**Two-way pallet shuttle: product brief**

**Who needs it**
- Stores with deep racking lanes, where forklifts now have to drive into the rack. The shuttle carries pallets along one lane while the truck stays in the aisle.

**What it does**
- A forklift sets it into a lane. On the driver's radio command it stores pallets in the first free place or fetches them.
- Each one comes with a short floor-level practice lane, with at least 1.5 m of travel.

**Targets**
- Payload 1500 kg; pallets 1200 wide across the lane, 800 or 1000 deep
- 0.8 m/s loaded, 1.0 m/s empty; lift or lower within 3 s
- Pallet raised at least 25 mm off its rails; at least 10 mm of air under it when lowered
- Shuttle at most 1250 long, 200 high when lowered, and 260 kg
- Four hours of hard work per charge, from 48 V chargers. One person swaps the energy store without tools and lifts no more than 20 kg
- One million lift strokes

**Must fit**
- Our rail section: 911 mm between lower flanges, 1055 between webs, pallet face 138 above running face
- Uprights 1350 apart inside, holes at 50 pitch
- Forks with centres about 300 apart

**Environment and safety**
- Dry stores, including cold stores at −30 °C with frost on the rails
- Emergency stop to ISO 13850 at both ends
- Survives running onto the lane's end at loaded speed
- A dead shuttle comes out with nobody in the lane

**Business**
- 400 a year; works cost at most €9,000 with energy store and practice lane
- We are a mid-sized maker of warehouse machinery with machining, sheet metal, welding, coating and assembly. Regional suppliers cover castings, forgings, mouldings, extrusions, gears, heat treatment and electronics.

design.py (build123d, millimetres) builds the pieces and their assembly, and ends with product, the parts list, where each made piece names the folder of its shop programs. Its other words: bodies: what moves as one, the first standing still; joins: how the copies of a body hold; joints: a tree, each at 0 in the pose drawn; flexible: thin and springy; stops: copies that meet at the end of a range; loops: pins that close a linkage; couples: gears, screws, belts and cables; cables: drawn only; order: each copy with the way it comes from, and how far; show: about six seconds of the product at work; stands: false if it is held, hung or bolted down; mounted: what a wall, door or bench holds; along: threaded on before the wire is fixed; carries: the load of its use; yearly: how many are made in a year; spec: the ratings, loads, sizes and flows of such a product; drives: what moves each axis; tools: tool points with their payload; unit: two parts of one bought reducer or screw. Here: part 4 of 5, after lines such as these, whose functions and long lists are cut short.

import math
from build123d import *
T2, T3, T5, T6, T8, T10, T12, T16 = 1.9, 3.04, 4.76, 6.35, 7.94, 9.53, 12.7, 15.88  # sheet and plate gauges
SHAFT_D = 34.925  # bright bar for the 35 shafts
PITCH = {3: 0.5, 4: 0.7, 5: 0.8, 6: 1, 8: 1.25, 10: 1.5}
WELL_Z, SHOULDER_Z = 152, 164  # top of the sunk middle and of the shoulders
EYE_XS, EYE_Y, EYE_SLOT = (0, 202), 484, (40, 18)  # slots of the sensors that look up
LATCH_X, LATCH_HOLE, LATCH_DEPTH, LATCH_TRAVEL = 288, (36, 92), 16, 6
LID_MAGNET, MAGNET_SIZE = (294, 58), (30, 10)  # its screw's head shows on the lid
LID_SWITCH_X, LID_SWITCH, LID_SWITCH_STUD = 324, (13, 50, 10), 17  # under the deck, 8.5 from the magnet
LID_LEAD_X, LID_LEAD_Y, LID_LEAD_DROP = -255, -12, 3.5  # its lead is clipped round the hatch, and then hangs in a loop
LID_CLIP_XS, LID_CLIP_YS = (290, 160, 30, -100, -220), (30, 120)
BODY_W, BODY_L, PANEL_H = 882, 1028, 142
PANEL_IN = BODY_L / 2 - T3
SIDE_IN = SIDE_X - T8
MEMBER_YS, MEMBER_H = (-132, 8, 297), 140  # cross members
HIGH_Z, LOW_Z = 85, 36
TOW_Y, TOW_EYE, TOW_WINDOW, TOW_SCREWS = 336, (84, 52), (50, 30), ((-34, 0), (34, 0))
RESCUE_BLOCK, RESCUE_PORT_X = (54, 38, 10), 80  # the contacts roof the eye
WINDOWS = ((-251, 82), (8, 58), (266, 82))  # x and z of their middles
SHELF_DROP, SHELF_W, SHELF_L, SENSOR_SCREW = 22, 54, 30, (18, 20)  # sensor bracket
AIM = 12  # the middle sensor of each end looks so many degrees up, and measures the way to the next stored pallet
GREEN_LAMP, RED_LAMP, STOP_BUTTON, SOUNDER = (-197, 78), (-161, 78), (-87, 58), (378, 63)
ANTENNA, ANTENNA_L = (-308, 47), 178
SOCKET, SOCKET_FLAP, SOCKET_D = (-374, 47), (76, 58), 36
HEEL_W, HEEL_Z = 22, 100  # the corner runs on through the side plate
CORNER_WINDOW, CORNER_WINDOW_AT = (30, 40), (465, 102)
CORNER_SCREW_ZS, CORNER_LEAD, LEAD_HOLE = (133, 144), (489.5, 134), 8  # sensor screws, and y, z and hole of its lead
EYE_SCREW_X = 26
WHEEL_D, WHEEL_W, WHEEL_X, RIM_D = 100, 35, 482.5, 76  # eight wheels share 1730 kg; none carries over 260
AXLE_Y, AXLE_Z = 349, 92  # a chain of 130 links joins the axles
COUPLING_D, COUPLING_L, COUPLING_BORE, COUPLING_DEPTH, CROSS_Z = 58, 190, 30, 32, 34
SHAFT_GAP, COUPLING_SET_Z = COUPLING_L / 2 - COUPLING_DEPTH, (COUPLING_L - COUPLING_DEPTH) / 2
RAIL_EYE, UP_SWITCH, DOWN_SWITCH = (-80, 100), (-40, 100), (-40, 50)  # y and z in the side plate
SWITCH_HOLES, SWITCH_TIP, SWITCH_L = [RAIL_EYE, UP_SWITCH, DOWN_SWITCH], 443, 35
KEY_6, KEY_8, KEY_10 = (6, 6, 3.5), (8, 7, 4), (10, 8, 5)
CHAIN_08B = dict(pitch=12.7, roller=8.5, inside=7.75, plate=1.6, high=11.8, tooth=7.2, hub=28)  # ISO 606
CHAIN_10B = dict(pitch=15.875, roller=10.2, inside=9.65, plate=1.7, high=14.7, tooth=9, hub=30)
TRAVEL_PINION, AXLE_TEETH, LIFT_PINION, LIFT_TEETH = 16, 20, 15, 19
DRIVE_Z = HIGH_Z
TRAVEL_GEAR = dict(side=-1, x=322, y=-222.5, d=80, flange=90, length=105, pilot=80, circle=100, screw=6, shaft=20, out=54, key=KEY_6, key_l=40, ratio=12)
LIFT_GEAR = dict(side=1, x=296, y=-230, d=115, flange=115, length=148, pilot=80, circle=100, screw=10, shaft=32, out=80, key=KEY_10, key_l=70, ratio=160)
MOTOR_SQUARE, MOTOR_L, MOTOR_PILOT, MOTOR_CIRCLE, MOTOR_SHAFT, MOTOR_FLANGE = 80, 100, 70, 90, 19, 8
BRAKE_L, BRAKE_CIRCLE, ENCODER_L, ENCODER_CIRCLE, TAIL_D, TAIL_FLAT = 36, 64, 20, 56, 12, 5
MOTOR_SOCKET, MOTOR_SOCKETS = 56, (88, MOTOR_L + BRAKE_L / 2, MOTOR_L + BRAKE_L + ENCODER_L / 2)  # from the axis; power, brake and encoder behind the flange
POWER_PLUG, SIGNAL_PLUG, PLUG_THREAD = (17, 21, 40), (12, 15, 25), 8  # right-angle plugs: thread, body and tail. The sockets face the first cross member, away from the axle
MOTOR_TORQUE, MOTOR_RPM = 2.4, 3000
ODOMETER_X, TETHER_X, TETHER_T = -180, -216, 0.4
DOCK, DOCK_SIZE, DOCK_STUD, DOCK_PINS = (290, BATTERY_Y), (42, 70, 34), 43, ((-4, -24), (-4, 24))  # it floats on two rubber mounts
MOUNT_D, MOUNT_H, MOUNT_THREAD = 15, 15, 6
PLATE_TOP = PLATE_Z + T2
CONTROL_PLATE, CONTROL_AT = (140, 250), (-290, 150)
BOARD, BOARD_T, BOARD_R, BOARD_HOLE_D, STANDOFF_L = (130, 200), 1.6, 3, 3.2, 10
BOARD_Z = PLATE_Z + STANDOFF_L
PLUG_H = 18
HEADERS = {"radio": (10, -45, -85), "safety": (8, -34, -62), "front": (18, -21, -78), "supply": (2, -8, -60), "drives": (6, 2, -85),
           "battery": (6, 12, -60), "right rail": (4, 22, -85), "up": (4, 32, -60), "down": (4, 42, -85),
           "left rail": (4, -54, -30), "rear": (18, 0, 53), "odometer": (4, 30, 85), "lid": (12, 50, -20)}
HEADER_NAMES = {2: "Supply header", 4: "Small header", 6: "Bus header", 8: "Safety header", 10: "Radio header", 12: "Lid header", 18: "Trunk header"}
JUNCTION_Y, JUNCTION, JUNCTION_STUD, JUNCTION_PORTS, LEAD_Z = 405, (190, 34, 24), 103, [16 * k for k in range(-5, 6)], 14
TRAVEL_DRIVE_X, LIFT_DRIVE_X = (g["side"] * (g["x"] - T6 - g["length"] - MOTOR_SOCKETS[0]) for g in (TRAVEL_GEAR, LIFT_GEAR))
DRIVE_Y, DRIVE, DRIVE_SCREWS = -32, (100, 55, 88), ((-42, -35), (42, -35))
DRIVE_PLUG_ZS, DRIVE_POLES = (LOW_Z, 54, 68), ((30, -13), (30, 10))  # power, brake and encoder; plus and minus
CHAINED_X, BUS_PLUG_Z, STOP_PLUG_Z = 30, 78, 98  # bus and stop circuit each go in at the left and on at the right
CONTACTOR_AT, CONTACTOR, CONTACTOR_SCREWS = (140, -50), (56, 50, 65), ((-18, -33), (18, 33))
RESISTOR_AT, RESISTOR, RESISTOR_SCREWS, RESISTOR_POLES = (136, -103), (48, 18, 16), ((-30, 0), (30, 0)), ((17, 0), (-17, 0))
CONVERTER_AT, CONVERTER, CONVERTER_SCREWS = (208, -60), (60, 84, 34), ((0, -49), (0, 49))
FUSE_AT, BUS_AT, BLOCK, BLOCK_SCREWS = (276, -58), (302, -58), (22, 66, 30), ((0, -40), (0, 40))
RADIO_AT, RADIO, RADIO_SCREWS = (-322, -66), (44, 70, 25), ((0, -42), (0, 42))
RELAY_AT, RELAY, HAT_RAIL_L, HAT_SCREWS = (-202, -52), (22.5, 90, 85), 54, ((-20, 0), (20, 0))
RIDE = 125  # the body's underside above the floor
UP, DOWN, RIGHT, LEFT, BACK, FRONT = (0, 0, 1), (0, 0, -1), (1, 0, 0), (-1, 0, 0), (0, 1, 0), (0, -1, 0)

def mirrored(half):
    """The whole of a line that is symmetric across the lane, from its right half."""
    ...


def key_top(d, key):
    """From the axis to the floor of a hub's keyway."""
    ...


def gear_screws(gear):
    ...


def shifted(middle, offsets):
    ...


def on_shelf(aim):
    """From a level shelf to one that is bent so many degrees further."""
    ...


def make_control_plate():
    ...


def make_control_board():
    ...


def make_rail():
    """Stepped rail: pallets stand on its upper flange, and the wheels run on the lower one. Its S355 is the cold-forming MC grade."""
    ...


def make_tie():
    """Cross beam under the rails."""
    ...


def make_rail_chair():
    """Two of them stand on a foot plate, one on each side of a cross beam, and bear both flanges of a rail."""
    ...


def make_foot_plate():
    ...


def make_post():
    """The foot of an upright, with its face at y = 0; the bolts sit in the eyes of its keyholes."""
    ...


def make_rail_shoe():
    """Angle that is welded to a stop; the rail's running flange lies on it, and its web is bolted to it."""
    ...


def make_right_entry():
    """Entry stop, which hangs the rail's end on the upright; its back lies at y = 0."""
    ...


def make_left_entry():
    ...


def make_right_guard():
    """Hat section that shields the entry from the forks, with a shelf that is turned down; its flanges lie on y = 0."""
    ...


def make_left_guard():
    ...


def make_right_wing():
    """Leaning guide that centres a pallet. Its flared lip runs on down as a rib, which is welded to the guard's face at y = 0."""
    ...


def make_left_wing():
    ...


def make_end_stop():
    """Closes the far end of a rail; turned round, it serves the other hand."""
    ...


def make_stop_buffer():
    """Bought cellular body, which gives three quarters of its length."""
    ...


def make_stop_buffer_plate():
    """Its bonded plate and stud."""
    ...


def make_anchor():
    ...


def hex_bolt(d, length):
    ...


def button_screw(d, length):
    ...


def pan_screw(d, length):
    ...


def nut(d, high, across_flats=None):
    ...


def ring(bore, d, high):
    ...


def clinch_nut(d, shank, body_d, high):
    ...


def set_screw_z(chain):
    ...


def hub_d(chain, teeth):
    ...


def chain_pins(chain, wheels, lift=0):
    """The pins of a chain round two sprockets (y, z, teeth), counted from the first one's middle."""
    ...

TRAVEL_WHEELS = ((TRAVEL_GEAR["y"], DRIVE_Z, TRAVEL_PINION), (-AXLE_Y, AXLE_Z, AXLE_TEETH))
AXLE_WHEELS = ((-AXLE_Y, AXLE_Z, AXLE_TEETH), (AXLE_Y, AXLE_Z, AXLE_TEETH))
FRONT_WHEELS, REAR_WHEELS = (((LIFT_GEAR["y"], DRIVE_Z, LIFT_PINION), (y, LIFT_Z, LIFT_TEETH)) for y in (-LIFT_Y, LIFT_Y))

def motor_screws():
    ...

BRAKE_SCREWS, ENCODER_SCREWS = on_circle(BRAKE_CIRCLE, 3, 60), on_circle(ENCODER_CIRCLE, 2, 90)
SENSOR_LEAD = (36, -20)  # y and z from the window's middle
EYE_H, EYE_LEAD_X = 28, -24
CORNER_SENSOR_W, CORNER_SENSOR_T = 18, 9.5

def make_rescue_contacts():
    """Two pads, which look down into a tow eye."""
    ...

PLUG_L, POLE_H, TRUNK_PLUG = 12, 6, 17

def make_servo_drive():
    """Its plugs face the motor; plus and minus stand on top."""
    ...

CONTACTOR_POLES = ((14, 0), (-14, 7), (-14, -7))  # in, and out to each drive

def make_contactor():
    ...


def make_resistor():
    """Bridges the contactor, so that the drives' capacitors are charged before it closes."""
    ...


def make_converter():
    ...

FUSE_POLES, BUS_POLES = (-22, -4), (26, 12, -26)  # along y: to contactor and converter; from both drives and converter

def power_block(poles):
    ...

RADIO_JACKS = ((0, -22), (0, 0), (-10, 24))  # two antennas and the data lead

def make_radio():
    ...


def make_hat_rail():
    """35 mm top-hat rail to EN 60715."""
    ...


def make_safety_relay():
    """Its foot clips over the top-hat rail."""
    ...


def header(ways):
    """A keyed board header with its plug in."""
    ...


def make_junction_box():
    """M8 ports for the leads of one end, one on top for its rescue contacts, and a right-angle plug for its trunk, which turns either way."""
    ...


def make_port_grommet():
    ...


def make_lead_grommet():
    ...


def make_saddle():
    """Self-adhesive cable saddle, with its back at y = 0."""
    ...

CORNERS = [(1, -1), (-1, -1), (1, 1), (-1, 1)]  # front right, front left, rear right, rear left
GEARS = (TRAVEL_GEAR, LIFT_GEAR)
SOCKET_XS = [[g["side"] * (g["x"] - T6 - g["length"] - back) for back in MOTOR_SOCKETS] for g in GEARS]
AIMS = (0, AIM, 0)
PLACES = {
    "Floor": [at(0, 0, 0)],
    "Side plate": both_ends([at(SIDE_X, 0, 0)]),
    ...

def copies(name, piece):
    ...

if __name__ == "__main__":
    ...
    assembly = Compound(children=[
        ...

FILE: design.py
        *copies("Unit nut", clinch_nut(4, 5.4, 7.9, 2)),  # Unit nut
        *copies("Servo drive", make_servo_drive()),  # Servo drive
        *copies("Contactor", make_contactor()),  # Contactor
        *copies("Precharge resistor", make_resistor()),  # Precharge resistor
        *copies("Converter", make_converter()),  # Converter
        *copies("Fuse holder", power_block(FUSE_POLES)),  # Fuse holder
        *copies("Minus block", power_block(BUS_POLES)),  # Minus block
        *copies("Radio", make_radio()),  # Radio
        *copies("Unit screw", pan_screw(4, 8)),  # Unit screw
        *copies("Hat rail", make_hat_rail()),  # Hat rail
        *copies("Safety relay", make_safety_relay()),  # Safety relay
        *copies("Control plate", make_control_plate()),  # Control plate
        *copies("Standoff", ring(3, 4.2, STANDOFF_L)),  # Standoff
        *copies("Control board", make_control_board()),  # Control board
        *copies("Board screw", pan_screw(3, 6)),  # Board screw
        *copies("Supply header", header(2)),  # Supply header
        *copies("Small header", header(4)),  # Small header
        *copies("Bus header", header(6)),  # Bus header
        *copies("Safety header", header(8)),  # Safety header
        *copies("Radio header", header(10)),  # Radio header
        *copies("Lid header", header(12)),  # Lid header
        *copies("Trunk header", header(18)),  # Trunk header
        *copies("Junction box", make_junction_box()),  # Junction box
        *copies("Rescue contacts", make_rescue_contacts()),  # Rescue contacts
        *copies("Rescue screw", pan_screw(4, 10)),  # Rescue screw
        *copies("Port grommet", make_port_grommet()),  # Port grommet
        *copies("Lead grommet", make_lead_grommet()),  # Lead grommet
        *copies("Cable saddle", make_saddle()),  # Cable saddle
        *copies("Tie", make_tie()),  # Tie
        *copies("Rail chair", make_rail_chair()),  # Rail chair
        *copies("Rail", make_rail()),  # Rail
        *copies("Tie stud", ring(0, 8, 16)),  # Tie stud
        *copies("Tie nut", nut(8, 6.8)),  # Tie nut
        *copies("Foot plate", make_foot_plate()),  # Foot plate
        *copies("Floor anchor", make_anchor()),  # Floor anchor
        *copies("Post", make_post()),  # Post
        *copies("Right entry", make_right_entry()),  # Right entry
        *copies("Left entry", make_left_entry()),  # Left entry
        *copies("End stop", make_end_stop()),  # End stop
        *copies("Rail shoe", make_rail_shoe()),  # Rail shoe
        *copies("Rail bolt", button_screw(10, 25)),  # Rail bolt
        *copies("Rail nut", nut(10, 8.4)),  # Rail nut
        *copies("Stop buffer", make_stop_buffer()),  # Stop buffer
        *copies("Stop buffer plate", make_stop_buffer_plate()),  # Stop buffer plate
        *copies("Right guard", make_right_guard()),  # Right guard
        *copies("Left guard", make_left_guard()),  # Left guard
        *copies("Right wing", make_right_wing()),  # Right wing
        *copies("Left wing", make_left_wing()),  # Left wing
        *copies("Guard bolt", hex_bolt(10, 12)),  # Guard bolt
        *copies("Post bolt", hex_bolt(10, 30)),  # Post bolt
        *copies("Post nut", nut(10, 8.4)),  # Post nut
    ])


# ================================================================ cables
# Supply rails
#   48 V   battery, 40 Ah, 60 A fuse: contactor to both servo drives (20 A each, 60 A for 2 s) on 10 mm2; 5 A fuse to the converter
#          a resistor of 47 ohm across the contactor charges the drives' capacitors before it closes
#   24 V   converter, 4 A, through the control board: safety relay, contactor coil, brakes, the drives' logic, sensors, lamps and sounder
#   5 V    regulator on the control board, 1 A: microcontroller, bus transceiver and radio
#   charge rear socket to the battery dock, 15 A on 2 x 4 mm2; the pack fuses it, and keeps it dead until a charger answers
#   The key switch closes the enable loop of the pack's management, through the rear trunk and the bus lead; with the key off, all is dead
# Loads and inputs
#   travel and lift motor   own servo drive, 4 x 2.5 mm2
#   their brakes            the drive's brake output, 0.5 A, 2 x 0.5 mm2, which has its 24 V from the safety relay; they close without power
#   rescue contacts         24 V, 0.5 A from the recovery hook, through junction box, trunk and a diode on the board, and on in the bus lead to the travel drive's release input
#   their encoders          the drive's feedback input, 8 x 0.14 mm2; the drives' logic stays on in a stop, and keeps the count
#   servo drives, battery   RS-485 from the control board
#   odometer, rail sensors, lift switches   own header on the control board
#   window sensors (0 to 10 V), corner and pallet sensors, lamps, sounder   junction box of their end, and its trunk to the control board
# Stop circuit, in which the microcontroller has no part
#   both stop buttons       two channels in series through trunks and board to the safety relay
#   the lid's switch        two contacts in series with them, closed only by the shut lid's coded magnet (4 x 0.25 mm2)
#   the relay's contacts    both torque-off inputs and the brake supply of each drive (5 x 0.5 mm2, with 24 V for its logic), and the contactor's coil
#   reset                   either green button takes the relay's start input to 24 V, through the contactor's mirror contact in the coil's lead (4 x 0.5 mm2)
def cable(d, *corners, finish="black rubber", body="chassis"):
    """A cable that runs straight from corner to corner, and bends at three diameters or more."""
    points = [Vector(x, y, z + RIDE) for x, y, z in corners]
    ways = [(b - a).normalized() for a, b in zip(points, points[1:])]
    through = [(points[0], ways[0])]
    for corner, before, after in zip(points[1:], ways, ways[1:]):
        reach = 3.2 * d * math.tan(math.radians(before.get_angle(after)) / 2)
        through += [(corner - before * reach, before), (corner + after * reach, after)]
    through.append((points[-1], ways[-1]))
    return {"d": d, "finish": finish, "through": [[body, [round(v, 2) for v in p], [round(v, 3) for v in w]] for p, w in through]}


def to_rear(corners):
    return [(-x, -y, z) for x, y, z in corners]


def onto_header(name, z=HIGH_Z):
    """The last two corners of a cable that comes down onto its plug."""
    x, y = shifted(CONTROL_AT, [HEADERS[name][1:]])[0]
    return [(x, y, z), (x, y, BOARD_Z + BOARD_T + PLUG_H)]


def through_signal_port(name):
    """From the power bay, through the middle cross member, to a header."""
    return [(onto_header(name)[0][0], MEMBER_YS[1] - 28, HIGH_Z), *onto_header(name)]


LANE_Y = MEMBER_YS[0] + T5 / 2 + 5.2
LANE_ZS = {"down": 105.5, "up": 110, "right rail": 114.5, "battery": 120, "supply": 126.5, "coil": 133.5}
UNDER_CHAIN = 24  # the three leads from the right side cross the rear lift chain so much lower


def along_lane(name, x):
    """Through the saddles from x to the left, and on to a header."""
    z = LANE_ZS[name]
    return [(x, LANE_Y, z), (onto_header(name)[0][0], LANE_Y, z), *through_signal_port(name)]


def end_leads():
    """From each device of the front end, down to the floor and along it to its port; at the rear the key switch has the sounder's. The last is that of the rescue contacts."""
    port_y = -JUNCTION_Y - JUNCTION[1] / 2 - PLUG_L
    lamp_y, drop_x = -BODY_L / 2 + 33, SIDE_IN - HEEL_W - 3.5
    lead_y, lead_z, sensor_x = -CORNER_LEAD[0], CORNER_LEAD[1], CORNER_WINDOW_AT[0] - CORNER_SENSOR_W / 2
    corner = [[(way * x, lead_y, lead_z) for x in (sensor_x, drop_x)] for way in (-1, 1)]
    window = [[tuple((Pos(x, -PANEL_IN, z) * on_shelf(aim) * Pos(0, *SENSOR_LEAD)).position)] for (x, z), aim in zip(WINDOWS, AIMS)]
    eye = [[(x + EYE_LEAD_X, -EYE_Y, PANEL_H - T3 - EYE_H)] for x in EYE_XS]
    green, red, sounder = ([(x, lamp_y, z - 9)] for x, z in (GREEN_LAMP, RED_LAMP, SOUNDER))
    stop = [(STOP_BUTTON[0], lamp_y, STOP_BUTTON[1] - 18)]
    starts = [corner[0], window[0], green, red, stop, eye[0], window[1], eye[1], window[2], sounder, corner[1]]
    heights = [5.5, 10, 14, 18, 22, LEAD_Z, LEAD_Z, 18, 14, 10, 5.5]
    leads = []
    for start, z, port in zip(starts, heights, JUNCTION_PORTS):
        x, y, _ = start[-1]
        along = [(port, y, z), (port, port_y - 24, z)] if abs(x - port) > 30 else []
        leads.append([*start, (x, y, z), *along, (port, port_y - 9, LEAD_Z), (port, port_y, LEAD_Z)])
    y, z, port_z = -TOW_Y - 13, T3 + T12 + RESCUE_BLOCK[2] / 2, T3 + JUNCTION[2] + PLUG_L
    return leads + [[(RESCUE_BLOCK[0] / 2, y, z), (RESCUE_PORT_X, y, z), *((RESCUE_PORT_X, back - JUNCTION_Y, port_z + up) for back, up in ((20, 12), (0, 12), (0, 0)))]]


def motor_cables(gear, xs):
    """Power, brake and encoder. Each hangs from its plug in a bend, which gives as the chain is tensioned, and passes the first cross member."""
    socket_y, plug_y, drive_x = gear["y"] + MOTOR_SOCKET, DRIVE_Y - DRIVE[1] / 2 - PLUG_L, xs[0]
    tail_x, y, under = drive_x + gear["side"] * POWER_PLUG[2], socket_y + POWER_PLUG[1] / 2, LOW_Z - 5
    loop_x, low_y = tail_x + gear["side"] * 30, y - 24
    found = [cable(9, (tail_x, y, DRIVE_Z), (loop_x, y, DRIVE_Z), (loop_x, low_y, under), (drive_x, low_y, under), (drive_x, MEMBER_YS[0] + 18, LOW_Z), (drive_x, plug_y, LOW_Z), finish="orange rubber")]
    for x, z, d, finish in zip(xs[1:], DRIVE_PLUG_ZS[1:], (4.5, 5), ("black rubber", "green rubber")):
        y = socket_y + SIGNAL_PLUG[1] / 2
        found.append(cable(d, (x, y, DRIVE_Z - SIGNAL_PLUG[2]), (x, y, LOW_Z), (x, MEMBER_YS[0] + 18, LOW_Z), (drive_x, plug_y - 14, z), (drive_x, plug_y, z), finish=finish))
    return found


def lid_lead():
    """Along the deck's underside, then down to the board in a loop that opens as the deck rises."""
    z, (above, plug) = WELL_Z - T3 - LID_LEAD_DROP, onto_header("lid")
    free_y, turn_y = LID_CLIP_YS[-1] + 10, LID_CLIP_YS[-1] + 90
    on_deck = cable(4.5, (LID_SWITCH_X, LID_MAGNET[1] - LID_SWITCH[1] / 2, z), (LID_SWITCH_X, LID_LEAD_Y, z), (LID_LEAD_X, LID_LEAD_Y, z), (LID_LEAD_X, free_y, z), body="deck")
    below = cable(4.5, (above[0], turn_y, above[2] + 25), (above[0], turn_y, above[2]), above, plug, finish="yellow rubber")
    return below | {"through": on_deck["through"] + below["through"]}


def from_dock(x):
    """A bow between the floating dock and the port, so that neither pulls on the other."""
    front = DOCK[1] - DOCK_SIZE[1] / 2
    return [(x, front, LOW_Z), (x, front - 20, LOW_Z), (x, front - 50, LOW_Z - 24), (x, front - 80, LOW_Z)]


def arch(a, b, z, *between):
    """Up from one pole, level at z, and down onto another."""
    return [a, (*a[:2], z), *((x, y, z) for x, y in between), (*b[:2], z), b]


def poles(middle, offsets, high):
    return [(x, y, PLATE_TOP + high + POLE_H) for x, y in shifted(middle, offsets)]


def harness():
    red, grey, violet = "red rubber", "grey rubber", "#6a3d9a rubber"
    travel, lift = (poles((x, DRIVE_Y), DRIVE_POLES, DRIVE[2]) for x in (TRAVEL_DRIVE_X, LIFT_DRIVE_X))
    contactor, radio = poles(CONTACTOR_AT, CONTACTOR_POLES, CONTACTOR[2]), poles(RADIO_AT, RADIO_JACKS, RADIO[2])
    fuse, minus = poles(FUSE_AT, [(0, y) for y in FUSE_POLES], BLOCK[2]), poles(BUS_AT, [(0, y) for y in BUS_POLES], BLOCK[2])
    converter = [(x, y, PLATE_TOP + CONVERTER[2]) for x, y in shifted(CONVERTER_AT, ((20, 34), (8, -34), (-18, -34)))]
    resistor = poles(RESISTOR_AT, RESISTOR_POLES, RESISTOR[2])
    over, bus_x = 137, (FUSE_AT[0] + BUS_AT[0]) / 2
    plug_y, bus_y, relay_top = DRIVE_Y - DRIVE[1] / 2 - PLUG_L, -108, PLATE_TOP + RELAY[2] - 14
    trunk_y, trunk_x, rear_x = JUNCTION_Y - JUNCTION[1] / 2 - TRUNK_PLUG / 2 - 1, -232, onto_header("rear")[0][0]
    trunk_xs, aerial = (-TRUNK_PLUG / 2, -JUNCTION_STUD), (469, 27)  # the rear antenna's lead crosses at this y and z
    tail_x, jack = SWITCH_TIP - SWITCH_L, [(ANTENNA[0], 12 - BODY_L / 2, ANTENNA[1]), (ANTENNA[0], -aerial[0], ANTENNA[1])]
    travel_in, travel_out, lift_in = TRAVEL_DRIVE_X - CHAINED_X, TRAVEL_DRIVE_X + CHAINED_X, LIFT_DRIVE_X - CHAINED_X
    drive_to_drive = ((travel_out, plug_y), (travel_out, bus_y), (lift_in, bus_y), (lift_in, plug_y))
    first, _, last = MEMBER_YS
    leads = end_leads()
    return [
        # 48 V
        cable(6.5, *from_dock(FUSE_AT[0]), (FUSE_AT[0], FUSE_AT[1] + BLOCK[1] / 2, LOW_Z), finish=red),
        cable(6.5, *from_dock(BUS_AT[0]), (BUS_AT[0], BUS_AT[1] + BLOCK[1] / 2, LOW_Z)),
        cable(6.5, *arch(fuse[0], contactor[0], 116), finish=red),
        cable(6.5, *arch(contactor[1], lift[0], over), finish=red),
        cable(6.5, *arch(contactor[2], travel[0], over, (0, contactor[2][1])), finish=red),
        cable(6.5, *arch(minus[0], lift[1], over, (200, lift[1][1]))),
        cable(6.5, *arch(minus[1], travel[1], over, (200, -33.5), (0, -33.5))),
        cable(3, *arch(fuse[1], converter[0], 76), finish=red),
        *(cable(3, end, (*end[:2], z - 3), (x, y - 6, z - 3), finish=red) for end, (x, y, z) in zip(resistor, contactor[::2])),
        cable(3, *arch(minus[2], converter[1], 72, (FUSE_AT[0], converter[1][1]))),
        cable(9, (DOCK[0], DOCK[1] + DOCK_SIZE[1] / 2, LOW_Z), (DOCK[0], last + 22, LOW_Z), (DOCK[0] + 14, last + 52, 10), (-SOCKET[0], 395, 10),
              (-SOCKET[0], 455, SOCKET[1]), (-SOCKET[0], BODY_L / 2 - 32, SOCKET[1]), finish="orange rubber"),
        *(lead for gear, xs in zip(GEARS, SOCKET_XS) for lead in motor_cables(gear, xs)),
        # 24 V and the stop circuit
        cable(6, converter[2], (*converter[2][:2], LANE_ZS["supply"]), *along_lane("supply", converter[2][0] - 30), finish=grey),
        cable(4, (CONTACTOR_AT[0], CONTACTOR_AT[1] - CONTACTOR[1] / 2 - 8, PLATE_TOP + 42), (CONTACTOR_AT[0], -104, PLATE_TOP + 42), (CONTACTOR_AT[0], -104, LANE_ZS["coil"]), (CONTACTOR_AT[0] - 20, LANE_Y, LANE_ZS["coil"]),
              (RELAY_AT[0] - 14, LANE_Y, LANE_ZS["coil"]), (RELAY_AT[0], RELAY_AT[1] - 38, 122), (RELAY_AT[0], RELAY_AT[1] - 38, relay_top), finish=grey),
        cable(5, (RELAY_AT[0], RELAY_AT[1] + 38, relay_top), (RELAY_AT[0], RELAY_AT[1] + 38, 126), (-262, -66, 132), (onto_header("safety")[0][0], -66, 112), *through_signal_port("safety"), finish="yellow rubber"),
        cable(4.5, (travel_in, plug_y, STOP_PLUG_Z), (travel_in, -100, STOP_PLUG_Z), *arch((travel_in, -100, 0), (RELAY_AT[0] + 7, RELAY_AT[1] - 38, relay_top), 128)[1:], finish="yellow rubber"),
        cable(4.5, *((x, y, STOP_PLUG_Z) for x, y in drive_to_drive), finish="yellow rubber"),
        lid_lead(),
        # buses and radio
        cable(5, (travel_in, plug_y, BUS_PLUG_Z), (travel_in, bus_y, BUS_PLUG_Z), (onto_header("drives")[0][0], bus_y, BUS_PLUG_Z), *through_signal_port("drives"), finish=violet),
        cable(5, *((x, y, BUS_PLUG_Z) for x, y in drive_to_drive), finish=violet),
        cable(4.5, *from_dock(bus_x), (bus_x, -13, LOW_Z), (bus_x, -13, LANE_ZS["battery"]), *along_lane("battery", bus_x), finish=violet),
        cable(4, radio[2], (*radio[2][:2], HIGH_Z - 5), *onto_header("radio"), finish=grey),
        cable(3, *jack, (trunk_x - 12, -440, LOW_Z), (trunk_x - 12, first + 16, LOW_Z), (-290, -100, 70), (*radio[0][:2], 70), radio[0]),
        cable(3, *to_rear(jack), (-ANTENNA[0] - 30, *aerial), (rear_x - 13, *aerial), (rear_x - 13, last + 30, LOW_Z), (rear_x - 13, last - 22, LOW_Z),
              (-329.5, 235, HIGH_Z + 6), (-329.5, -20, HIGH_Z + 6), (*radio[1][:2], HIGH_Z + 6), radio[1]),
        # sensors
        cable(9, *((x, -trunk_y, LEAD_Z) for x in trunk_xs), (trunk_x, -trunk_y, LOW_Z), (trunk_x, first + 22, LOW_Z), *through_signal_port("front"), finish=grey),
        cable(9, *((x, trunk_y, LEAD_Z) for x in trunk_xs), (rear_x, trunk_y, LOW_Z), (rear_x, last - 34, LOW_Z), (rear_x, last - 34, 100), *onto_header("rear", 100), finish=grey),
        *(cable(3.5, *lead, finish="yellow rubber") for lead in leads),
        *(cable(3.5, *to_rear(lead), finish="yellow rubber") for lead in leads),
        cable(4.5, (ODOMETER_X - 23, AXLE_Y - 26, AXLE_Z - 8), (onto_header("odometer")[0][0], AXLE_Y - 26, AXLE_Z - 8), *onto_header("odometer", AXLE_Z - 8), finish="green rubber"),
        cable(3.5, (-tail_x, -RAIL_EYE[0], RAIL_EYE[1]), (onto_header("left rail")[0][0], -RAIL_EYE[0], RAIL_EYE[1]), *onto_header("left rail", RAIL_EYE[1]), finish="yellow rubber"),
        *(cable(3.5, (tail_x, y, z), (x, y, z), *((lane_x, LANE_Y, LANE_ZS[name] - UNDER_CHAIN) for lane_x in (x, 300)), *along_lane(name, 255), finish="yellow rubber")
          for name, (y, z), x in (("right rail", RAIL_EYE, 380), ("up", UP_SWITCH, 373), ("down", DOWN_SWITCH, 366))),
    ]


# ================================================================ the product
S235, S355, C45, CRMO, DX51D, FREE_CUTTING = "mild steel S235", "structural steel S355", "steel C45", "alloy steel 42CrMo4", "galvanised steel DX51D", "free-cutting steel 11SMnPb30"
BODY_PAINT, DECK_PAINT, ORANGE, POST_PAINT, ZINC, BLACKENED = "#dcdfca paint", "#606264 paint", "#f86a14 paint", "#2271b3 paint", "zinc steel", "blackened steel"
BLACK, RED_GLASS, AMBER = "black plastic", "#4a0a10 plastic", "#b8742a plastic"
MOTOR_NAME = "brushless servo motor 48 V 750 W, 2.4 N m at 3000 rpm"
BRAKE_NAME, ENCODER_NAME = "spring-applied brake 24 V 11 W, 4 N m", "incremental motor encoder 5 V, 2500 lines"
TRAVEL_BOX, LIFT_BOX = "planetary gearbox 80 with square flange and clamp hub, 12:1, 110 N m", "planetary gearbox 115 with clamp hub and shaft 32 x 80, 160:1, 260 N m, 416 N m peak"
ODOMETER_NAME, ROLLER_NAME = "hollow-shaft encoder with clamp ring and spring tether, 24 V, 1024 lines", "needle bearing track roller NATR15-PP"
STOP_NAME, ANTENNA_NAME, SOCKET_NAME = "emergency stop button 22 mm", "right-angle whip antenna 433 MHz", "charging socket 48 V 25 A with flap"
HINGE_NAME, LATCH_NAME = "stainless torque hinge 80 x 42, 2 N m", "sprung flush slide latch"
WHEEL_NAME = "drive wheel 100 x 35, Vulkollan cast and bonded on iron, bore 30 H7 with keyway, 300 kg at 4 km/h"
SUPPORT_NAME = "wheel 100 x 35 with two ball bearings 6204-2RS, Vulkollan cast and bonded on iron, 300 kg at 4 km/h"
AXLE_BEARING_NAME, CRANK_BEARING_NAME = (f"double-row angular contact ball bearing {size}-2RS" for size in (3206, 3008))
RESET_NAME, KEY_NAME = "push button 22 mm with green LED 24 V 0.4 W, 1 NO", "key switch 22 mm, off and on, 24 V 2 A"
STOP_BUFFER_NAME = "cellular polyurethane buffer 56 x 75 with stud M10, 350 J"
STEADY_NAME = "self-aligning two-bolt flange ball bearing with clamp collar, bore 30, bolts 85 apart"
PAYLOAD = 1500


def made(folder, material, finish, **more):
    return {"folder": folder, "material": material, "finish": finish, **more}


def bought(name, finish, grams, threads=None):
    return {"bought": name, "finish": finish, "grams": grams} | ({"threads": threads} if threads else {})


def tapped(d, start, way, depth, pitch=None):
    return {"male": False, "d": d, "pitch": pitch or PITCH[d], "from": list(start), "to": [p + w * depth for p, w in zip(start, way)]}


def threaded(*thread):
    return tapped(*thread) | {"male": True}


def clip(name):
    return {"bought": name, "finish": BLACKENED, "material": "spring steel", "flexible": True}


def rubber(name, grams):
    return bought(name, "black rubber", grams) | {"material": "rubber EPDM"}


def key_named(size):
    return {"bought": f"parallel key DIN 6885 A {size}", "finish": "steel", "material": C45}


def sprocket_named(size, chain, teeth, bore, key, grams):
    start = key_top(bore, key)
    return bought(f"sprocket {size}, {teeth} teeth, bore {bore:.1f} with keyway", BLACKENED, grams, [tapped(6, (start, 0, set_screw_z(chain)), RIGHT, hub_d(chain, teeth) / 2 - start)])


def gearbox_threads(gear):
    return [tapped(gear["screw"], (x, y, 0), DOWN, 20) for x, y in gear_screws(gear)] + [tapped(6, (x, y, -gear["length"]), UP, 16) for x, y in motor_screws()]


def socket_thread(plug, z):
    return threaded(plug[0], (MOTOR_SOCKET, 0, z), LEFT, PLUG_THREAD + 2, 1)


PANEL_THREAD, SWITCH_THREAD = [threaded(22, (0, 0, 0), DOWN, 16, 1.5)], [threaded(12, (0, 0, 8), UP, SWITCH_L - 8, 1)]


def c(name, *numbers):
    """Those copies of a piece, or all of them."""
    return [f"{name}-{n}" for n in numbers or range(1, len(PLACES[name]) + 1)]


def each(names, *numbers):
    return [copy for name in names for copy in c(name, *numbers)]


def share(name, k, parts):
    """The k-th of so many equal shares of a piece's copies."""
    size = len(PLACES[name]) // parts
    return c(name)[(k - 1) * size:k * size]


def pairs(first, second, how):
    return [[a, b, how] for a, b in zip(first, second, strict=True)]


def to_one(many, one, how):
    return [[a, one, how] for a in many]


def world(x, y, z):
    return [x, y, z + RIDE]

def hinge(name, x, y, z, axis=RIGHT, parent="chassis", **more):
    return {"name": name, "type": "hinge", "on": parent, "moves": name, "at": world(x, y, z), "axis": list(axis), **more}


def slide(name, parent, moves, point, axis, limits, **more):
    return {"name": name, "type": "slide", "on": parent, "moves": moves, "at": world(*point), "axis": list(axis), "range": list(limits), **more}


ON_AXLE = ["Half axle", "Axle bearing inner", "Wheel spacer", "Wheel key", "Wheel hub", "Tyre", "Wheel cap", "Wheel screw", "Coupling key"]
ON_CRANK = ["Lift shaft", "Crank", "Crank bearing inner", "Crank circlip", "Crank key", "Joint key", "Roller race", "Roller washer", "Roller screw"]
ON_ROTOR = ["Motor rotor", "Brake disc", "Encoder disc"]
LANE = each(["Rail", "Tie", "Rail chair", "Tie stud", "Tie nut", "Foot plate", "Floor anchor", "Post", "Right entry", "Left entry", "End stop", "Rail shoe", "Rail bolt", "Rail nut",
             "Stop buffer", "Stop buffer plate", "Post bolt", "Post nut", "Right guard", "Left guard", "Right wing", "Left wing", "Guard bolt"])
MOVING = {
    "front axle": each(ON_AXLE, 1, 2) + each(["Axle coupling", "Axle key"], 1) + each(["Axle sprocket", "Set screw"], 1, 3),
    "rear axle": each(ON_AXLE, 3, 4) + each(["Axle coupling", "Axle key", "Axle sprocket", "Set screw"], 2) + c("Odometer hub"),
    "travel output": each(["Travel output", "Travel pinion"]) + c("Set screw", 6),
    "travel rotor": each(ON_ROTOR, 1) + c("Travel sun shaft"),
    "front cranks": each(ON_CRANK, 1, 2) + each(["Coupling", "Steady race", "Lift key", "Lift sprocket"], 1) + c("Set screw", 4, 9, 10),
    "rear cranks": each(ON_CRANK, 3, 4) + each(["Coupling", "Steady race", "Lift key", "Lift sprocket"], 2) + c("Set screw", 5, 11, 12),
    "lift output": each(["Lift output", "Lift pinion"]) + c("Set screw", 7, 8),
    "lift rotor": each(ON_ROTOR, 2) + c("Lift sun shaft"),
    "deck": each(["Deck", "Fascia", "Tread strip", "Strip screw", "Strip end screw", "Strip nut", "Lift beam", "Track block", "Block screw", "Deck leaf", "Deck rivet",
                  "Lid switch", "Deck stud", "Deck nut", "Lead clip"]),
    "lid": each(["Lid", "Lid leaf", "Lid rivet", "Latch frame", "Lid magnet", "Magnet screw"]),
    "latch": c("Latch slide"),
    "socket flap": c("Socket flap"),
    "front stop": c("Stop head", 1),
    "rear stop": c("Stop head", 2),
    "front reset": c("Reset button", 1),
    "rear reset": c("Reset button", 2),
    "key": c("Key barrel"),
    **{f"support wheel {k}": each(["Support hub", "Support tyre"], k) for k in range(1, 5)},
    **{f"crank roller {k}": c("Roller", k) for k in range(1, 5)},
    **{f"guide roller {k}": each(["Guide bearing outer", "Guide hub", "Guide tyre"], k) for k in range(1, 5)},
}
CHASSIS = [copy for copy in each(PLACES) if copy not in LANE and not any(copy in body for body in MOVING.values())]


def put(what, way=None, travel=250):
    return {"put": what} | ({"from": list(way), "travel": travel} if way else {})


def fed(what, way, travel):
    """Down into the body first, then against that way."""
    return {"put": what, "path": [[w * travel for w in way], [0, 0, 250]]}


def built(name, steps, way, travel=250, how=put):
    """Built aside, then put in as one."""
    return [{"group": name, "steps": steps}, how(["@" + name], way, travel)]


def opposite(way):
    return tuple(-w for w in way)


def end_steps(k, out):
    """Windows, sensors, lamps, switches, antenna and buffers of one end."""
    into = opposite(out)
    steps = [fed(share("Pane", k, 2), into, 70)]
    left, right = share("Sensor bracket", k, 2)
    for n, bracket in enumerate((left, *c("Aimed bracket", k), right), 3 * k - 2):
        way = (0, into[1] * math.sin(math.radians(AIM)), math.cos(math.radians(AIM))) if "Aimed" in bracket else UP
        steps += built(f"window sensor {n}", [put([bracket]), put(c("Window sensor", n), way, 60), put(share("Sensor screw", n, 6), opposite(way), 30)], into, 70, fed)
    steps += [fed(share("Bracket nut", k, 2), into, 70), fed(share("Pallet sensor", k, 2), into, 70), put(share("Pallet sensor screw", k, 2), UP, 40),
              put(each(["Red lamp", "Stop disc", "Antenna jack"], k), out, 60), put(each(["Green lamp", "Reset button"], k), out, 60), put(each(["Stop collar", "Stop head"], k), out, 60)]
    steps += [put(each(unit), out, 60) for unit in ([["Sounder"]], [["Socket", "Socket flap"], ["Key switch", "Key barrel"]])[k - 1]]
    return steps + [
        fed(c("Panel nut", 2 * k - 1, 2 * k, k + 4) + each(["Stop contacts", "Antenna nut"], k) + c("Socket nut")[:k - 1], into, 70),
        put(each(["Antenna elbow", "Antenna whip"], k), out, 60),
        put(share("Buffer", k, 2), out, 60), put(share("Buffer sleeve", k, 2), out, 60), put(share("Buffer washer", k, 2), out, 60), put(share("Buffer screw", k, 2), out, 70),
    ]


def stub_steps(k, out):
    return [put(c("Stub axle", k, k + 2), out, 100), fed(c("Wheel cap", k + 8, k + 10), opposite(out), 20), fed(c("Wheel screw", k + 8, k + 10), opposite(out), 45)]


def lift_steps(k, into):
    """One cross shaft with its sprocket and steady bearing, then its two cranks, and last the bearing's bolts."""
    right, left = 2 * k - 1, 2 * k
    shaft = [put(c("Coupling", k))]
    for n, out, steady in ((right, RIGHT, [put(each(["Steady bearing", "Steady race"], k), LEFT, 90)]), (left, LEFT, [])):
        shaft += built(f"lift shaft {n}", [put(c("Lift shaft", n)), *steady, put(c("Joint key", n), UP, 30)], out, 60)
    shaft += [put(c("Lift key", k), UP, 30), put(c("Lift sprocket", k), RIGHT, 120), put(c("Set screw", k + 3, right + 8, left + 8), UP, 40)]
    steps = built(f"cross shaft {k}", shaft + [put(c("Crank key", right, left), UP, 30)], into, 85, fed)
    for n, out in ((right, RIGHT), (left, LEFT)):
        back = opposite(out)
        steps += built(f"crank {n}", [
            put(c("Crank housing", n)), put(each(["Crank bearing outer", "Crank bearing inner"], n), back, 40), put(c("Crank housing circlip", n), back, 40),
            put(c("Crank", n), out, 70), put(c("Crank circlip", n), back, 40)], out, 150)
        steps += [put(share("Housing screw", n + 4, 8), out, 120), put(each(["Roller race", "Roller"], n), out, 80), put(c("Roller washer", n), out, 80), put(c("Roller screw", n), out, 80)]
    under_joint = [[-37, 0, 0], [0, 45 * into[1], -7], [0, 22 * into[1], 26], [0, 0, 250]]
    under_shaft = [[22, 0, 0], [0, 70 * into[1], 0], [0, 0, 250]]
    return steps + [{"put": share(name, k, 2), "path": path} for name, path in (("Steady bolt", under_joint), ("Steady washer", under_shaft), ("Steady nut", under_shaft))]


def half_axle_steps(n, out, keys):
    back = opposite(out)
    return built(f"half axle {n}", [
        put(c("Axle housing", n)), put(each(["Axle bearing outer", "Axle bearing inner"], n), back, 40), put(c("Axle housing circlip", n), back, 40),
        put(c("Half axle", n), back, 90), put(keys, UP, 30)], out, 540) + [put(share("Housing screw", n, 8), out, 120)]


def axle_steps(k):
    """The left half with what it carries, the coupling, then the right half."""
    second = [fed(c("Axle sprocket", 3), RIGHT, 400), put(c("Set screw", 1, 3), UP)] if k == 1 else \
        [fed(each(["Odometer", "Odometer hub", "Odometer tether"]), RIGHT, 195), fed(c("Odometer screw"), FRONT, 30), fed(c("Odometer nut"), BACK, 15), put(c("Set screw", 2), UP)]
    return [*half_axle_steps(2 * k, LEFT, c("Axle key", k)), fed(c("Axle sprocket", k), RIGHT, 410), *second,
            put(c("Coupling key", 2 * k), UP), fed(c("Axle coupling", k), RIGHT, 145), *half_axle_steps(2 * k - 1, RIGHT, c("Coupling key", 2 * k - 1))]


def gearmotor_steps(k, name, out):
    back = opposite(out)
    return built(f"{name.lower()} gearmotor", [
        put(c(f"{name} bracket")), put(each([f"{name} gearbox", f"{name} output", f"{name} sun shaft"]), back, 150), put(c(f"{name} gearbox screw"), out, 80),
        put(each(["Motor stator", "Motor rotor"], k), back, 60), put(share("Motor screw", k, 2), back, 180),
        put(each(["Brake", "Brake disc"], k), back, 70), put(share("Brake screw", k, 2), back, 70),
        put(each(["Encoder", "Encoder disc"], k), back, 40), put(share("Encoder screw", k, 2), back, 40), put(c("Power plug", k) + share("Signal plug", k, 2), BACK, 30),
        *(put([pinion], out, 90) for pinion in c(f"{name} pinion")), put(c("Set screw", *((6,), (7, 8))[k - 1]), UP, 70)], UP)


def side_steps(k, out):
    """Slides, switches, lift beam and wheels of one side, and then its corner sensors."""
    wheels, corners = (k, k + 2), ((1, 4), (2, 3))[k - 1]
    steps = [put(share("Slide", k, 2), out, 100), put(share("Slide sleeve", k, 2), out, 100), put(share("Slide screw", k, 2), out, 100),
             put(c("Rail sensor", k) + c("Lift switch")[:4 - 2 * k], out, 140), fed(c("Switch nut", *((1, 3, 4), (2,))[k - 1]), opposite(out), 75),
             *built(f"lift beam {k}", [put(c("Lift beam", k)), put(share("Track block", k, 2), out, 70), put(share("Block screw", k, 2), out, 70)], out, 23.5, fed),
             put(c("Wheel spacer", *wheels), out, 100), put(c("Wheel key", *wheels), UP, 25) | {"path": [[0, 0, 10], [w * 100 for w in out]]}]
    for n in wheels:
        steps += [put(each(["Wheel hub", "Tyre"], n), out, 100), put(each(["Support race", "Support hub", "Support tyre"], n), out, 100)]
    return steps + [put(c("Support ring", *wheels), out, 60), put(c("Wheel cap", *wheels, k + 4, k + 6), out, 60), put(c("Wheel screw", *wheels, k + 4, k + 6), out, 80),
                    put(c("Corner pane", *corners), out, 100), put(c("Corner sensor", *corners), out, 100)]


def guide_steps(n):
    sx, sy = CORNERS[n - 1]
    return built(f"guide roller {n}", [
        put(c("Guide hub", n)), put(c("Guide tyre", n), UP, 30), put(each(["Guide bearing outer", "Guide bearing inner"], n), DOWN, 30), put(c("Guide spacer", n), DOWN, 30),
        put(c("Guide lug", n), DOWN, 30), put(c("Guide screw", n), UP, 45)], (sx, 0, 0), 80) + [put(share("Lug screw", n, 4), (0, sy, 0), 40)]


WELDING = [
    put(c("Floor")), put(each(["Mount stud", "Floor stud"]), DOWN, 30),
    *built("frame", [put(c("Side plate", 1)), put(c("Cross member"), LEFT, 30), put(c("Side plate", 2), LEFT, 30), put(c("Battery lug"), BACK, 30)], UP),
    fed(each(["Travel pad", "Lift pad"]), FRONT, 10), put(each(["Battery seat", "Front steady plate", "Rear steady plate", "Tow eye"]) + share("Gusset", 1, 2), UP),
    *built("front panel", [put(c("Front panel")), put(share("Panel stud", 1, 2), FRONT, 30), put(share("Clinch nut", 1, 2), BACK, 70)], FRONT, 80),
    *built("rear panel", [put(c("Rear panel")), put(share("Panel stud", 2, 2), BACK, 30), put(share("Clinch nut", 2, 2), FRONT, 70)], BACK, 80),
    put(c("Right corner", 1) + c("Left corner", 2), RIGHT, 100), put(c("Right corner", 2) + c("Left corner", 1), LEFT, 100), put(share("Gusset", 2, 2), UP, 40),
]
POWER_PLATE_STEPS = [put(c("Power plate")), put(c("Unit nut"), DOWN, 20), put(each(["Servo drive", "Contactor", "Precharge resistor", "Converter", "Fuse holder", "Minus block", "Radio", "Hat rail"]), UP),
                     put(c("Unit screw"), UP), put(c("Safety relay"), UP)]
BOARD_STEPS = [put(c("Control board")), put(each(HEADER_NAMES.values()), UP, 40)]
DECK_STEPS = [
    put(c("Deck")), put(c("Fascia", 1), FRONT, 40), put(c("Fascia", 2), BACK, 40),
    put(c("Deck stud"), UP, 30), put(c("Strip nut"), DOWN, 60), put(each(["Lid switch", "Lead clip"]), DOWN, 80), put(c("Deck nut"), DOWN, 80),
    *built("lid", [put(c("Lid")), put(each(["Latch frame", "Latch slide"]), DOWN, 30), put(c("Lid magnet"), DOWN, 30), put(c("Magnet screw"), UP, 30)], LEFT, LATCH_TRAVEL, fed),
    put(each(["Deck leaf", "Lid leaf"], 1), UP, 40), put(each(["Deck leaf", "Lid leaf"], 2), UP, 40), put(each(["Deck rivet", "Lid rivet"]), UP, 40),
]
SHUTTLE_STEPS = [
    *WELDING, put(c("Skid"), DOWN, 30), fed(c("Port grommet"), BACK, 20), put(share("Lead grommet", 1, 2), RIGHT, 100), put(share("Lead grommet", 2, 2), LEFT, 100),
    put(c("Cable saddle") + c("Cushion", 1, 2, 3, 4), UP), *end_steps(1, FRONT), *end_steps(2, BACK), *stub_steps(1, RIGHT), *stub_steps(2, LEFT),
    put(each(["Junction box", "Axle chain tensioner", "Lift chain tensioner", "Rubber mount", "Rescue contacts"]), UP), put(c("Floor nut") + c("Battery dock"), UP),
    put(each(["Dock screw", "Rescue screw"]), UP),
    *lift_steps(1, BACK), *lift_steps(2, FRONT), *axle_steps(1), *axle_steps(2),
    *gearmotor_steps(1, "Travel", LEFT), *gearmotor_steps(2, "Lift", RIGHT), put(c("Foot washer"), UP), put(c("Foot screw"), UP),
    *side_steps(1, RIGHT), *side_steps(2, LEFT), put(share("Corner screw", 1, 2), FRONT, 40), put(share("Corner screw", 2, 2), BACK, 40),
    *(step for n in range(1, 5) for step in guide_steps(n)),
    {"put": each(["Travel chain", "Axle chain", "Front lift chain", "Rear lift chain"]), "in_place": "wound"},  # each is laid on open and closed by its connecting link
    *built("power plate", POWER_PLATE_STEPS, UP),
    *built("control plate", [put(c("Control plate")), put(c("Standoff"), DOWN, 30), *built("control board", BOARD_STEPS, UP, 40), put(c("Board screw"), UP, 40)], UP),
    put(c("Plate screw"), UP), put(c("Battery"), UP),
    *built("hold-down", [put(c("Battery bar")), put(c("Cushion", 5), DOWN, 20)], BACK, 14, fed), put(c("Thumb screw"), UP, 40),
    *built("deck", DECK_STEPS, UP), put(c("Tread strip"), UP, 40), put(each(["Strip screw", "Strip end screw"]), UP, 40),
]
STOP_PLATES = each(["Right entry", "Left entry", "End stop"])


def stop_steps(n):
    """One stop with its shoe goes onto a rail's end, and then takes its buffer."""
    sx, sy = CORNERS[n - 1]
    return [*built(f"stop {n}", [put([STOP_PLATES[n - 1]]), put(c("Rail shoe", n), (0, -sy, 0), 30)], (0, sy, 0), 120),
            put(share("Rail bolt", n, 4), (-sx, 0, 0), 40), put(share("Rail nut", n, 4), (sx, 0, 0), 80), put(each(["Stop buffer", "Stop buffer plate"], n), (0, -sy, 0), 40)]


LANE_STEPS = [
    put(c("Foot plate", 3, 4, 5, 6)), put(c("Tie"), UP), put(each(["Rail chair", "Tie stud"]), UP), put(c("Floor anchor")[4:], UP, 60), put(c("Rail"), UP), put(c("Tie nut"), UP),
    *(step for n in range(1, 5) for step in stop_steps(n)),
    *(step for n in (1, 2) for step in built(f"upright {n}", [put(c("Foot plate", n)), put(c("Post", n), UP, 30)], BACK, 150)),
    put(c("Post bolt"), FRONT, 50), put(c("Post nut"), BACK, 80), put(c("Floor anchor")[:4], UP, 60),
    *(step for hand, out in (("Right", RIGHT), ("Left", LEFT)) for step in built(f"{hand.lower()} guard", [put(c(f"{hand} guard")), put(c(f"{hand} wing"), out, 120)], FRONT, 200)),
    put(c("Guard bolt"), FRONT, 80),
]

TRAVEL_RATIO = TRAVEL_GEAR["ratio"] * AXLE_TEETH / TRAVEL_PINION
LIFT_RATIO = LIFT_GEAR["ratio"] * LIFT_TEETH / LIFT_PINION
TRACTION = MOTOR_TORQUE * TRAVEL_RATIO * 0.92 / (WHEEL_D / 2000)
LIFT_TORQUE = [round(limit * LIFT_TEETH / LIFT_PINION * 0.98) for limit in (260, 416)]  # the gearbox, not the motor, limits the lift

product = {
    "name": "Two-way pallet shuttle",
    "yearly": 400,
    "pieces": {
        "Floor": made("floor", S235, BODY_PAINT),
        "Side plate": made("side_plate", S355, BODY_PAINT),
        "Front panel": made("front_panel", S235, BODY_PAINT),
        "Rear panel": made("rear_panel", S235, BODY_PAINT),
        "Cross member": made("cross_member", S235, BODY_PAINT),
        "Right corner": made("right_corner", S355, BODY_PAINT),
        "Left corner": made("left_corner", S355, BODY_PAINT),
        "Gusset": made("gusset", S355, BODY_PAINT),
        "Front steady plate": made("front_steady_plate", S235, BODY_PAINT),
        "Rear steady plate": made("rear_steady_plate", S235, BODY_PAINT),
        "Tow eye": made("tow_eye", S235, BODY_PAINT),
        "Travel pad": made("travel_pad", S235, BODY_PAINT),
        "Lift pad": made("lift_pad", S235, BODY_PAINT),
        "Battery seat": made("battery_seat", S235, BODY_PAINT),
        "Battery lug": made("battery_lug", S235, BODY_PAINT),
        "Skid": made("skid", "rubber EPDM", "#d8d8c4 rubber"),
        "Mount stud": {"bought": "STUD M4x8"},
        "Floor stud": {"bought": "STUD M4x12"},
        "Floor nut": {"bought": "ISO10511 M4"},
        "Panel stud": {"bought": "STUD M4x12"},
        "Bracket nut": {"bought": "ISO10511 M4"},
        "Clinch nut": {"bought": "CLINCH M6"},
        "Buffer": made("buffer", "rubber NR", "#343836 rubber"),
        "Buffer sleeve": bought("steel spacer sleeve 6.4 x 10 x 16", ZINC, 5),
        "Buffer washer": {"bought": "ISO7089 M6", "finish": "blackened steel"},
        "Buffer screw": {"bought": "ISO4762 M6x25", "finish": "blackened steel"},
        "Pane": made("pane", "acrylic", RED_GLASS),
        "Sensor bracket": made("sensor_bracket", DX51D, ZINC),
        "Aimed bracket": made("aimed_bracket", DX51D, ZINC),
        "Window sensor": bought("optical distance sensor 24 V 0.8 W, range 4 m", BLACK, 70, [tapped(4, (x, y, -SHELF_DROP), UP, 9) for x, y in mirrored([SENSOR_SCREW])]),
        "Sensor screw": {"bought": "ISO7045 M4x8"},
        "Pallet sensor": bought("diffuse photoelectric sensor 24 V 0.5 W", BLACK, 40, [tapped(3, (x, 0, 0), DOWN, 8) for x in (-EYE_SCREW_X, EYE_SCREW_X)]),
        "Pallet sensor screw": {"bought": "ISO7045 M3x8", "finish": "blackened steel"},
        "Corner pane": made("corner_pane", "acrylic", RED_GLASS),
        "Corner sensor": bought("flat photoelectric sensor 24 V 0.5 W", BLACK, 30, [tapped(5, (0, 0, z), BACK, CORNER_SENSOR_T) for z in CORNER_SCREW_ZS]),
        "Corner screw": {"bought": "ISO7380 M5x25"},
        "Green lamp": bought(RESET_NAME, "#27d845 plastic", 24, PANEL_THREAD),
        "Reset button": bought(RESET_NAME, "#27d845 plastic", 4),
        "Red lamp": bought("red LED panel lamp 22 mm 24 V 0.4 W", "#b8232a plastic", 22, PANEL_THREAD),
        "Sounder": bought("piezo sounder 22 mm 24 V 0.4 W", BLACK, 25, PANEL_THREAD),
        "Key switch": bought(KEY_NAME, BLACK, 35, PANEL_THREAD),
        "Key barrel": bought(KEY_NAME, "chrome", 15),
        "Panel nut": bought("panel nut M22x1.5", BLACK, 3, [tapped(22, (0, 0, 0), UP, 6, 1.5)]),
        "Stop disc": bought("emergency stop backing disc 80", "#f5b800 plastic", 2),
        "Stop collar": bought(STOP_NAME, "#f5b800 plastic", 15, PANEL_THREAD),
        "Stop head": bought(STOP_NAME, "#e5382e plastic", 20),
        "Stop contacts": bought("contact block 2 NC 24 V 2 A for a 22 mm button", BLACK, 35, [tapped(22, (0, 0, 0), UP, 15, 1.5)]),
        "Antenna jack": bought("coaxial bulkhead jack", "brass", 6, [threaded(6, (0, 0, 0), DOWN, 12, 0.75), threaded(6, (0, 0, 2), UP, 7, 0.75)]),
        "Antenna nut": {"bought": "ISO4035 M6x0.75"},
        "Antenna elbow": bought(ANTENNA_NAME, "brass", 10, [tapped(6, (0, 0, 2), UP, 7.5, 0.75)]),
        "Antenna whip": bought(ANTENNA_NAME, BLACK, 18),
        "Socket": bought(SOCKET_NAME, "#4a4c46 plastic", 110, [threaded(SOCKET_D, (0, 0, 0), DOWN, 16, 1.5)]),
        "Socket flap": bought(SOCKET_NAME, BLACK, 35),
        "Socket nut": bought("panel nut M36x1.5", BLACK, 6, [tapped(SOCKET_D, (0, 0, 0), UP, 6, 1.5)]),
        "Axle housing": made("axle_housing", C45, BLACKENED),
        "Crank housing": made("crank_housing", C45, BLACKENED),
        "Housing screw": {"bought": "ISO4762 M8x12"},
        "Axle bearing outer": bought(AXLE_BEARING_NAME, "steel", 200),
        "Axle bearing inner": bought(AXLE_BEARING_NAME, "steel", 90),
        "Axle housing circlip": clip("circlip DIN 472 62x2"),
        "Half axle": made("half_axle", C45, BLACKENED),
        "Wheel key": key_named("8x7x28"),
        "Wheel spacer": made("wheel_spacer", FREE_CUTTING, BLACKENED),
        "Wheel hub": bought(WHEEL_NAME, "#3d4147 paint", 790),
        "Tyre": bought(WHEEL_NAME, AMBER, 145) | {"material": "TPU"},
        "Stub axle": made("stub_axle", C45, BLACKENED),
        "Support race": bought(SUPPORT_NAME, "steel", 85),
        "Support hub": bought(SUPPORT_NAME, "#3d4147 paint", 780),
        "Support tyre": bought(SUPPORT_NAME, AMBER, 145) | {"material": "TPU"},
        "Support ring": bought("support ring DIN 988 S 20x28x2", "steel", 5),
        "Wheel cap": made("wheel_cap", FREE_CUTTING, ZINC),
        "Wheel screw": {"bought": "ISO10642 M10x30"},
        "Crank bearing outer": bought(CRANK_BEARING_NAME, "steel", 170),
        "Crank bearing inner": bought(CRANK_BEARING_NAME, "steel", 90),
        "Crank housing circlip": clip("circlip DIN 472 68x2.5"),
        "Crank circlip": clip("circlip DIN 471 40x1.75"),
        "Crank": made("crank", CRMO, BLACKENED),
        "Lift shaft": made("lift_shaft", CRMO, BLACKENED),
        "Crank key": key_named("8x7x28"),
        "Roller race": bought(ROLLER_NAME, "steel", 30),
        "Roller": bought(ROLLER_NAME, "steel", 70),
        "Roller washer": bought("washer ISO 7093 M6", ZINC, 3),
        "Roller screw": {"bought": "ISO7380 M6x12"},
        "Axle coupling": bought("Oldham coupling with keyed clamp hubs, bore 34.9, 100 N m, for 2 mm of offset and 3 degrees", "aluminium", 650),
        "Coupling": bought("double universal joint DIN 808, 30 x 58 x 190, with keyways, 380 N m", BLACKENED, 2900,
                           [tapped(6, (COUPLING_D / 2, 0, way * COUPLING_SET_Z), LEFT, COUPLING_D / 2 - key_top(COUPLING_BORE, KEY_8)) for way in (-1, 1)]),
        "Coupling key": key_named("10x8x36"),
        "Joint key": key_named("8x7x28"),
        "Steady bearing": bought(STEADY_NAME, ZINC, 330),
        "Steady race": bought(STEADY_NAME, "steel", 140),
        "Steady bolt": {"bought": "ISO4762 M10x35"},
        "Steady washer": bought("hardened clamping washer DIN 6340 M10", BLACKENED, 16),
        "Steady nut": {"bought": "ISO7040 M10"},
        "Axle key": key_named("10x8x63"),
        "Lift key": key_named("10x8x36"),
        "Axle sprocket": sprocket_named("08B-1", CHAIN_08B, AXLE_TEETH, SHAFT_D, KEY_10, 520),
        "Lift sprocket": sprocket_named("10B-1", CHAIN_10B, LIFT_TEETH, SHAFT_D, KEY_10, 900),
        "Travel pinion": sprocket_named("08B-1", CHAIN_08B, TRAVEL_PINION, TRAVEL_GEAR["shaft"], KEY_6, 370),
        "Lift pinion": sprocket_named("10B-1", CHAIN_10B, LIFT_PINION, LIFT_GEAR["shaft"], KEY_10, 480),
        "Set screw": {"bought": "ISO4026 M6x8"},
        "Travel chain": bought(f"roller chain 08B-1, {len(chain_pins(CHAIN_08B, TRAVEL_WHEELS))} links", "steel", 330),
        "Axle chain": bought(f"roller chain 08B-1, {len(chain_pins(CHAIN_08B, AXLE_WHEELS))} links", "steel", 1150),
        "Front lift chain": bought(f"roller chain 10B-1, {len(chain_pins(CHAIN_10B, FRONT_WHEELS))} links", "steel", 660),
        "Rear lift chain": bought(f"roller chain 10B-1, {len(chain_pins(CHAIN_10B, REAR_WHEELS))} links", "steel", 1540),
        "Axle chain tensioner": bought("screw-set chain tensioner for 08B-1, 40 mm travel", "#2f7d4a plastic", 160),
        "Lift chain tensioner": bought("sprung chain tensioner for 10B-1, 32 mm travel", "#2f7d4a plastic", 100),
        "Travel bracket": made("travel_bracket", S235, ZINC),
        "Lift bracket": made("lift_bracket", S235, ZINC),
        "Foot washer": {"bought": "ISO7089 M8"},
        "Foot screw": {"bought": "ISO4762 M8x16"},
        "Travel gearbox": bought(TRAVEL_BOX, "#3d4147 paint", 2100, gearbox_threads(TRAVEL_GEAR)),
        "Travel output": bought(TRAVEL_BOX, "steel", 800),
        "Travel sun shaft": bought(TRAVEL_BOX, "steel", 200),
        "Travel gearbox screw": {"bought": "ISO4762 M6x20"},
        "Lift gearbox": bought(LIFT_BOX, "#3d4147 paint", 6400, gearbox_threads(LIFT_GEAR)),
        "Lift output": bought(LIFT_BOX, "steel", 3300),
        "Lift sun shaft": bought(LIFT_BOX, "steel", 200),
        "Lift gearbox screw": {"bought": "ISO4762 M10x25"},
        "Motor stator": bought(MOTOR_NAME, "black paint", 1900, [tapped(4, (x, y, -MOTOR_L), UP, 12) for x, y in BRAKE_SCREWS] + [socket_thread(POWER_PLUG, -MOTOR_SOCKETS[0])]),
        "Motor rotor": bought(MOTOR_NAME, "steel", 900),
        "Motor screw": {"bought": "ISO4762 M6x20"},
        "Brake": bought(BRAKE_NAME, ZINC, 700, [tapped(3, (x, y, -BRAKE_L), UP, 8) for x, y in ENCODER_SCREWS] + [socket_thread(SIGNAL_PLUG, -BRAKE_L / 2)]),
        "Brake disc": bought(BRAKE_NAME, "#6b5238 plastic", 60),
        "Brake screw": {"bought": "ISO4762 M4x40"},
        "Encoder": bought(ENCODER_NAME, BLACK, 70, [socket_thread(SIGNAL_PLUG, -ENCODER_L / 2)]),
        "Encoder disc": bought(ENCODER_NAME, "aluminium", 10),
        "Encoder screw": {"bought": "ISO7045 M3x8"},
        "Power plug": bought("keyed right-angle plug M17, 4 ways, 20 A", "chrome", 60, [tapped(POWER_PLUG[0], (0, 0, 0), DOWN, PLUG_THREAD, 1)]),
        "Signal plug": bought("keyed right-angle plug M12, 8 ways, 2 A", BLACK, 15, [tapped(SIGNAL_PLUG[0], (0, 0, 0), DOWN, PLUG_THREAD, 1)]),
        "Odometer": bought(ODOMETER_NAME, "aluminium", 260),
        "Odometer hub": bought(ODOMETER_NAME, "aluminium", 120),
        "Odometer tether": bought(ODOMETER_NAME, "stainless steel", 3) | {"material": "stainless spring steel 301", "flexible": True},
        "Odometer screw": {"bought": "ISO4762 M5x16"},
        "Odometer nut": {"bought": "ISO7040 M5"},
        "Guide spacer": made("guide_spacer", FREE_CUTTING, ZINC),
        "Guide bearing inner": {"bought": "BEARING 6200"},
        "Guide bearing outer": {"bought": "BEARING 6200"},
        "Guide hub": made("guide_hub", FREE_CUTTING, ZINC),
        "Guide tyre": made("guide_tyre", "TPU", AMBER),
        "Guide screw": {"bought": "ISO4762 M10x25"},
        "Guide lug": made("guide_lug", S235, ZINC),
        "Lug screw": {"bought": "ISO10642 M5x25"},
        "Slide": made("slide", "acetal (POM)", "white plastic"),
        "Slide screw": {"bought": "ISO4762 M6x16"},
        "Slide sleeve": bought("flanged steel compression limiter 6.6 x 9 x 8", ZINC, 2),
        "Lift beam": made("lift_beam", S355, ZINC),
        "Track block": made("track_block", "tool steel O1", BLACKENED),
        "Block screw": {"bought": "ISO4762 M6x20"},
        "Deck": made("deck", S235, DECK_PAINT),
        "Fascia": made("fascia", S235, DECK_PAINT),
        "Tread strip": made("tread_strip", "aluminium 5052-H32", "#f0f0ec aluminium"),
        "Strip screw": {"bought": "ISO10642 M5x20"},
        "Strip end screw": {"bought": "ISO10642 M5x12"},
        "Strip nut": {"bought": "CLINCH M5"},
        "Lid": made("lid", "aluminium 5052-H32", DECK_PAINT),
        "Deck leaf": bought(HINGE_NAME, "stainless steel", 28),
        "Lid leaf": bought(HINGE_NAME, "stainless steel", 22),
        "Deck rivet": {"bought": "RIVET 3x4.54"},
        "Lid rivet": {"bought": "RIVET 3x3.4"},
        "Latch frame": bought(LATCH_NAME, BLACK, 18) | {"material": "PA6"},
        "Latch slide": bought(LATCH_NAME, BLACK, 12) | {"material": "PA6"},
        "Lid magnet": bought("coded magnet 30 x 10 for a safety switch", "#c0281e plastic", 20, [tapped(4, (0, 0, 0), DOWN, 8)]),
        "Magnet screw": {"bought": "ISO7380 M4x8"},
        "Lid switch": bought("coded magnetic safety switch, two channels, 24 V 0.4 A, range 12 mm", "#c0281e plastic", 15),
        "Deck stud": {"bought": "STUD M4x20"},
        "Deck nut": {"bought": "ISO10511 M4"},
        "Lead clip": bought("self-adhesive cable clip for 4.5", "white plastic", 1) | {"material": "PA6"},
        "Rail sensor": bought("photoelectric sensor M12 24 V 0.4 W", "chrome", 25, SWITCH_THREAD),
        "Lift switch": bought("inductive proximity sensor M12, range 4 mm, 24 V 0.3 W", "chrome", 25, SWITCH_THREAD),
        "Switch nut": {"bought": "ISO4035 M12x1"},
        "Cushion": made("cushion", "rubber EPDM", "black rubber"),
        "Battery": bought("lithium-ion battery pack 48 V 40 Ah with protection board (BMS), thermistor and heater", "#27508f paint", 18000),
        "Battery bar": made("battery_bar", S235, ZINC),
        "Thumb screw": bought("knurled thumb screw DIN 653 M6x12", ZINC, 20, [threaded(6, (0, 0, 0), DOWN, 12)]),
        "Battery dock": bought("blind-mate battery connector 48 V 80 A", "#c0281e plastic", 180),
        "Dock screw": {"bought": "ISO7045 M4x8"},
        "Rubber mount": bought("anti-vibration mount 15 x 15, M4 both ends", "black rubber", 8, [tapped(4, (0, 0, 0), UP, MOUNT_THREAD), tapped(4, (0, 0, MOUNT_H), DOWN, MOUNT_THREAD)]),
        "Plate screw": {"bought": "ISO7045 M4x6"},
        "Power plate": made("power_plate", DX51D, ZINC),
        "Unit nut": {"bought": "CLINCH M4"},
        "Servo drive": bought("servo drive 48 V 20 A, 60 A peak, with two-channel safe torque off, 24 V logic supply, brake output with release input, and RS-485, coated against dew", "aluminium", 650),
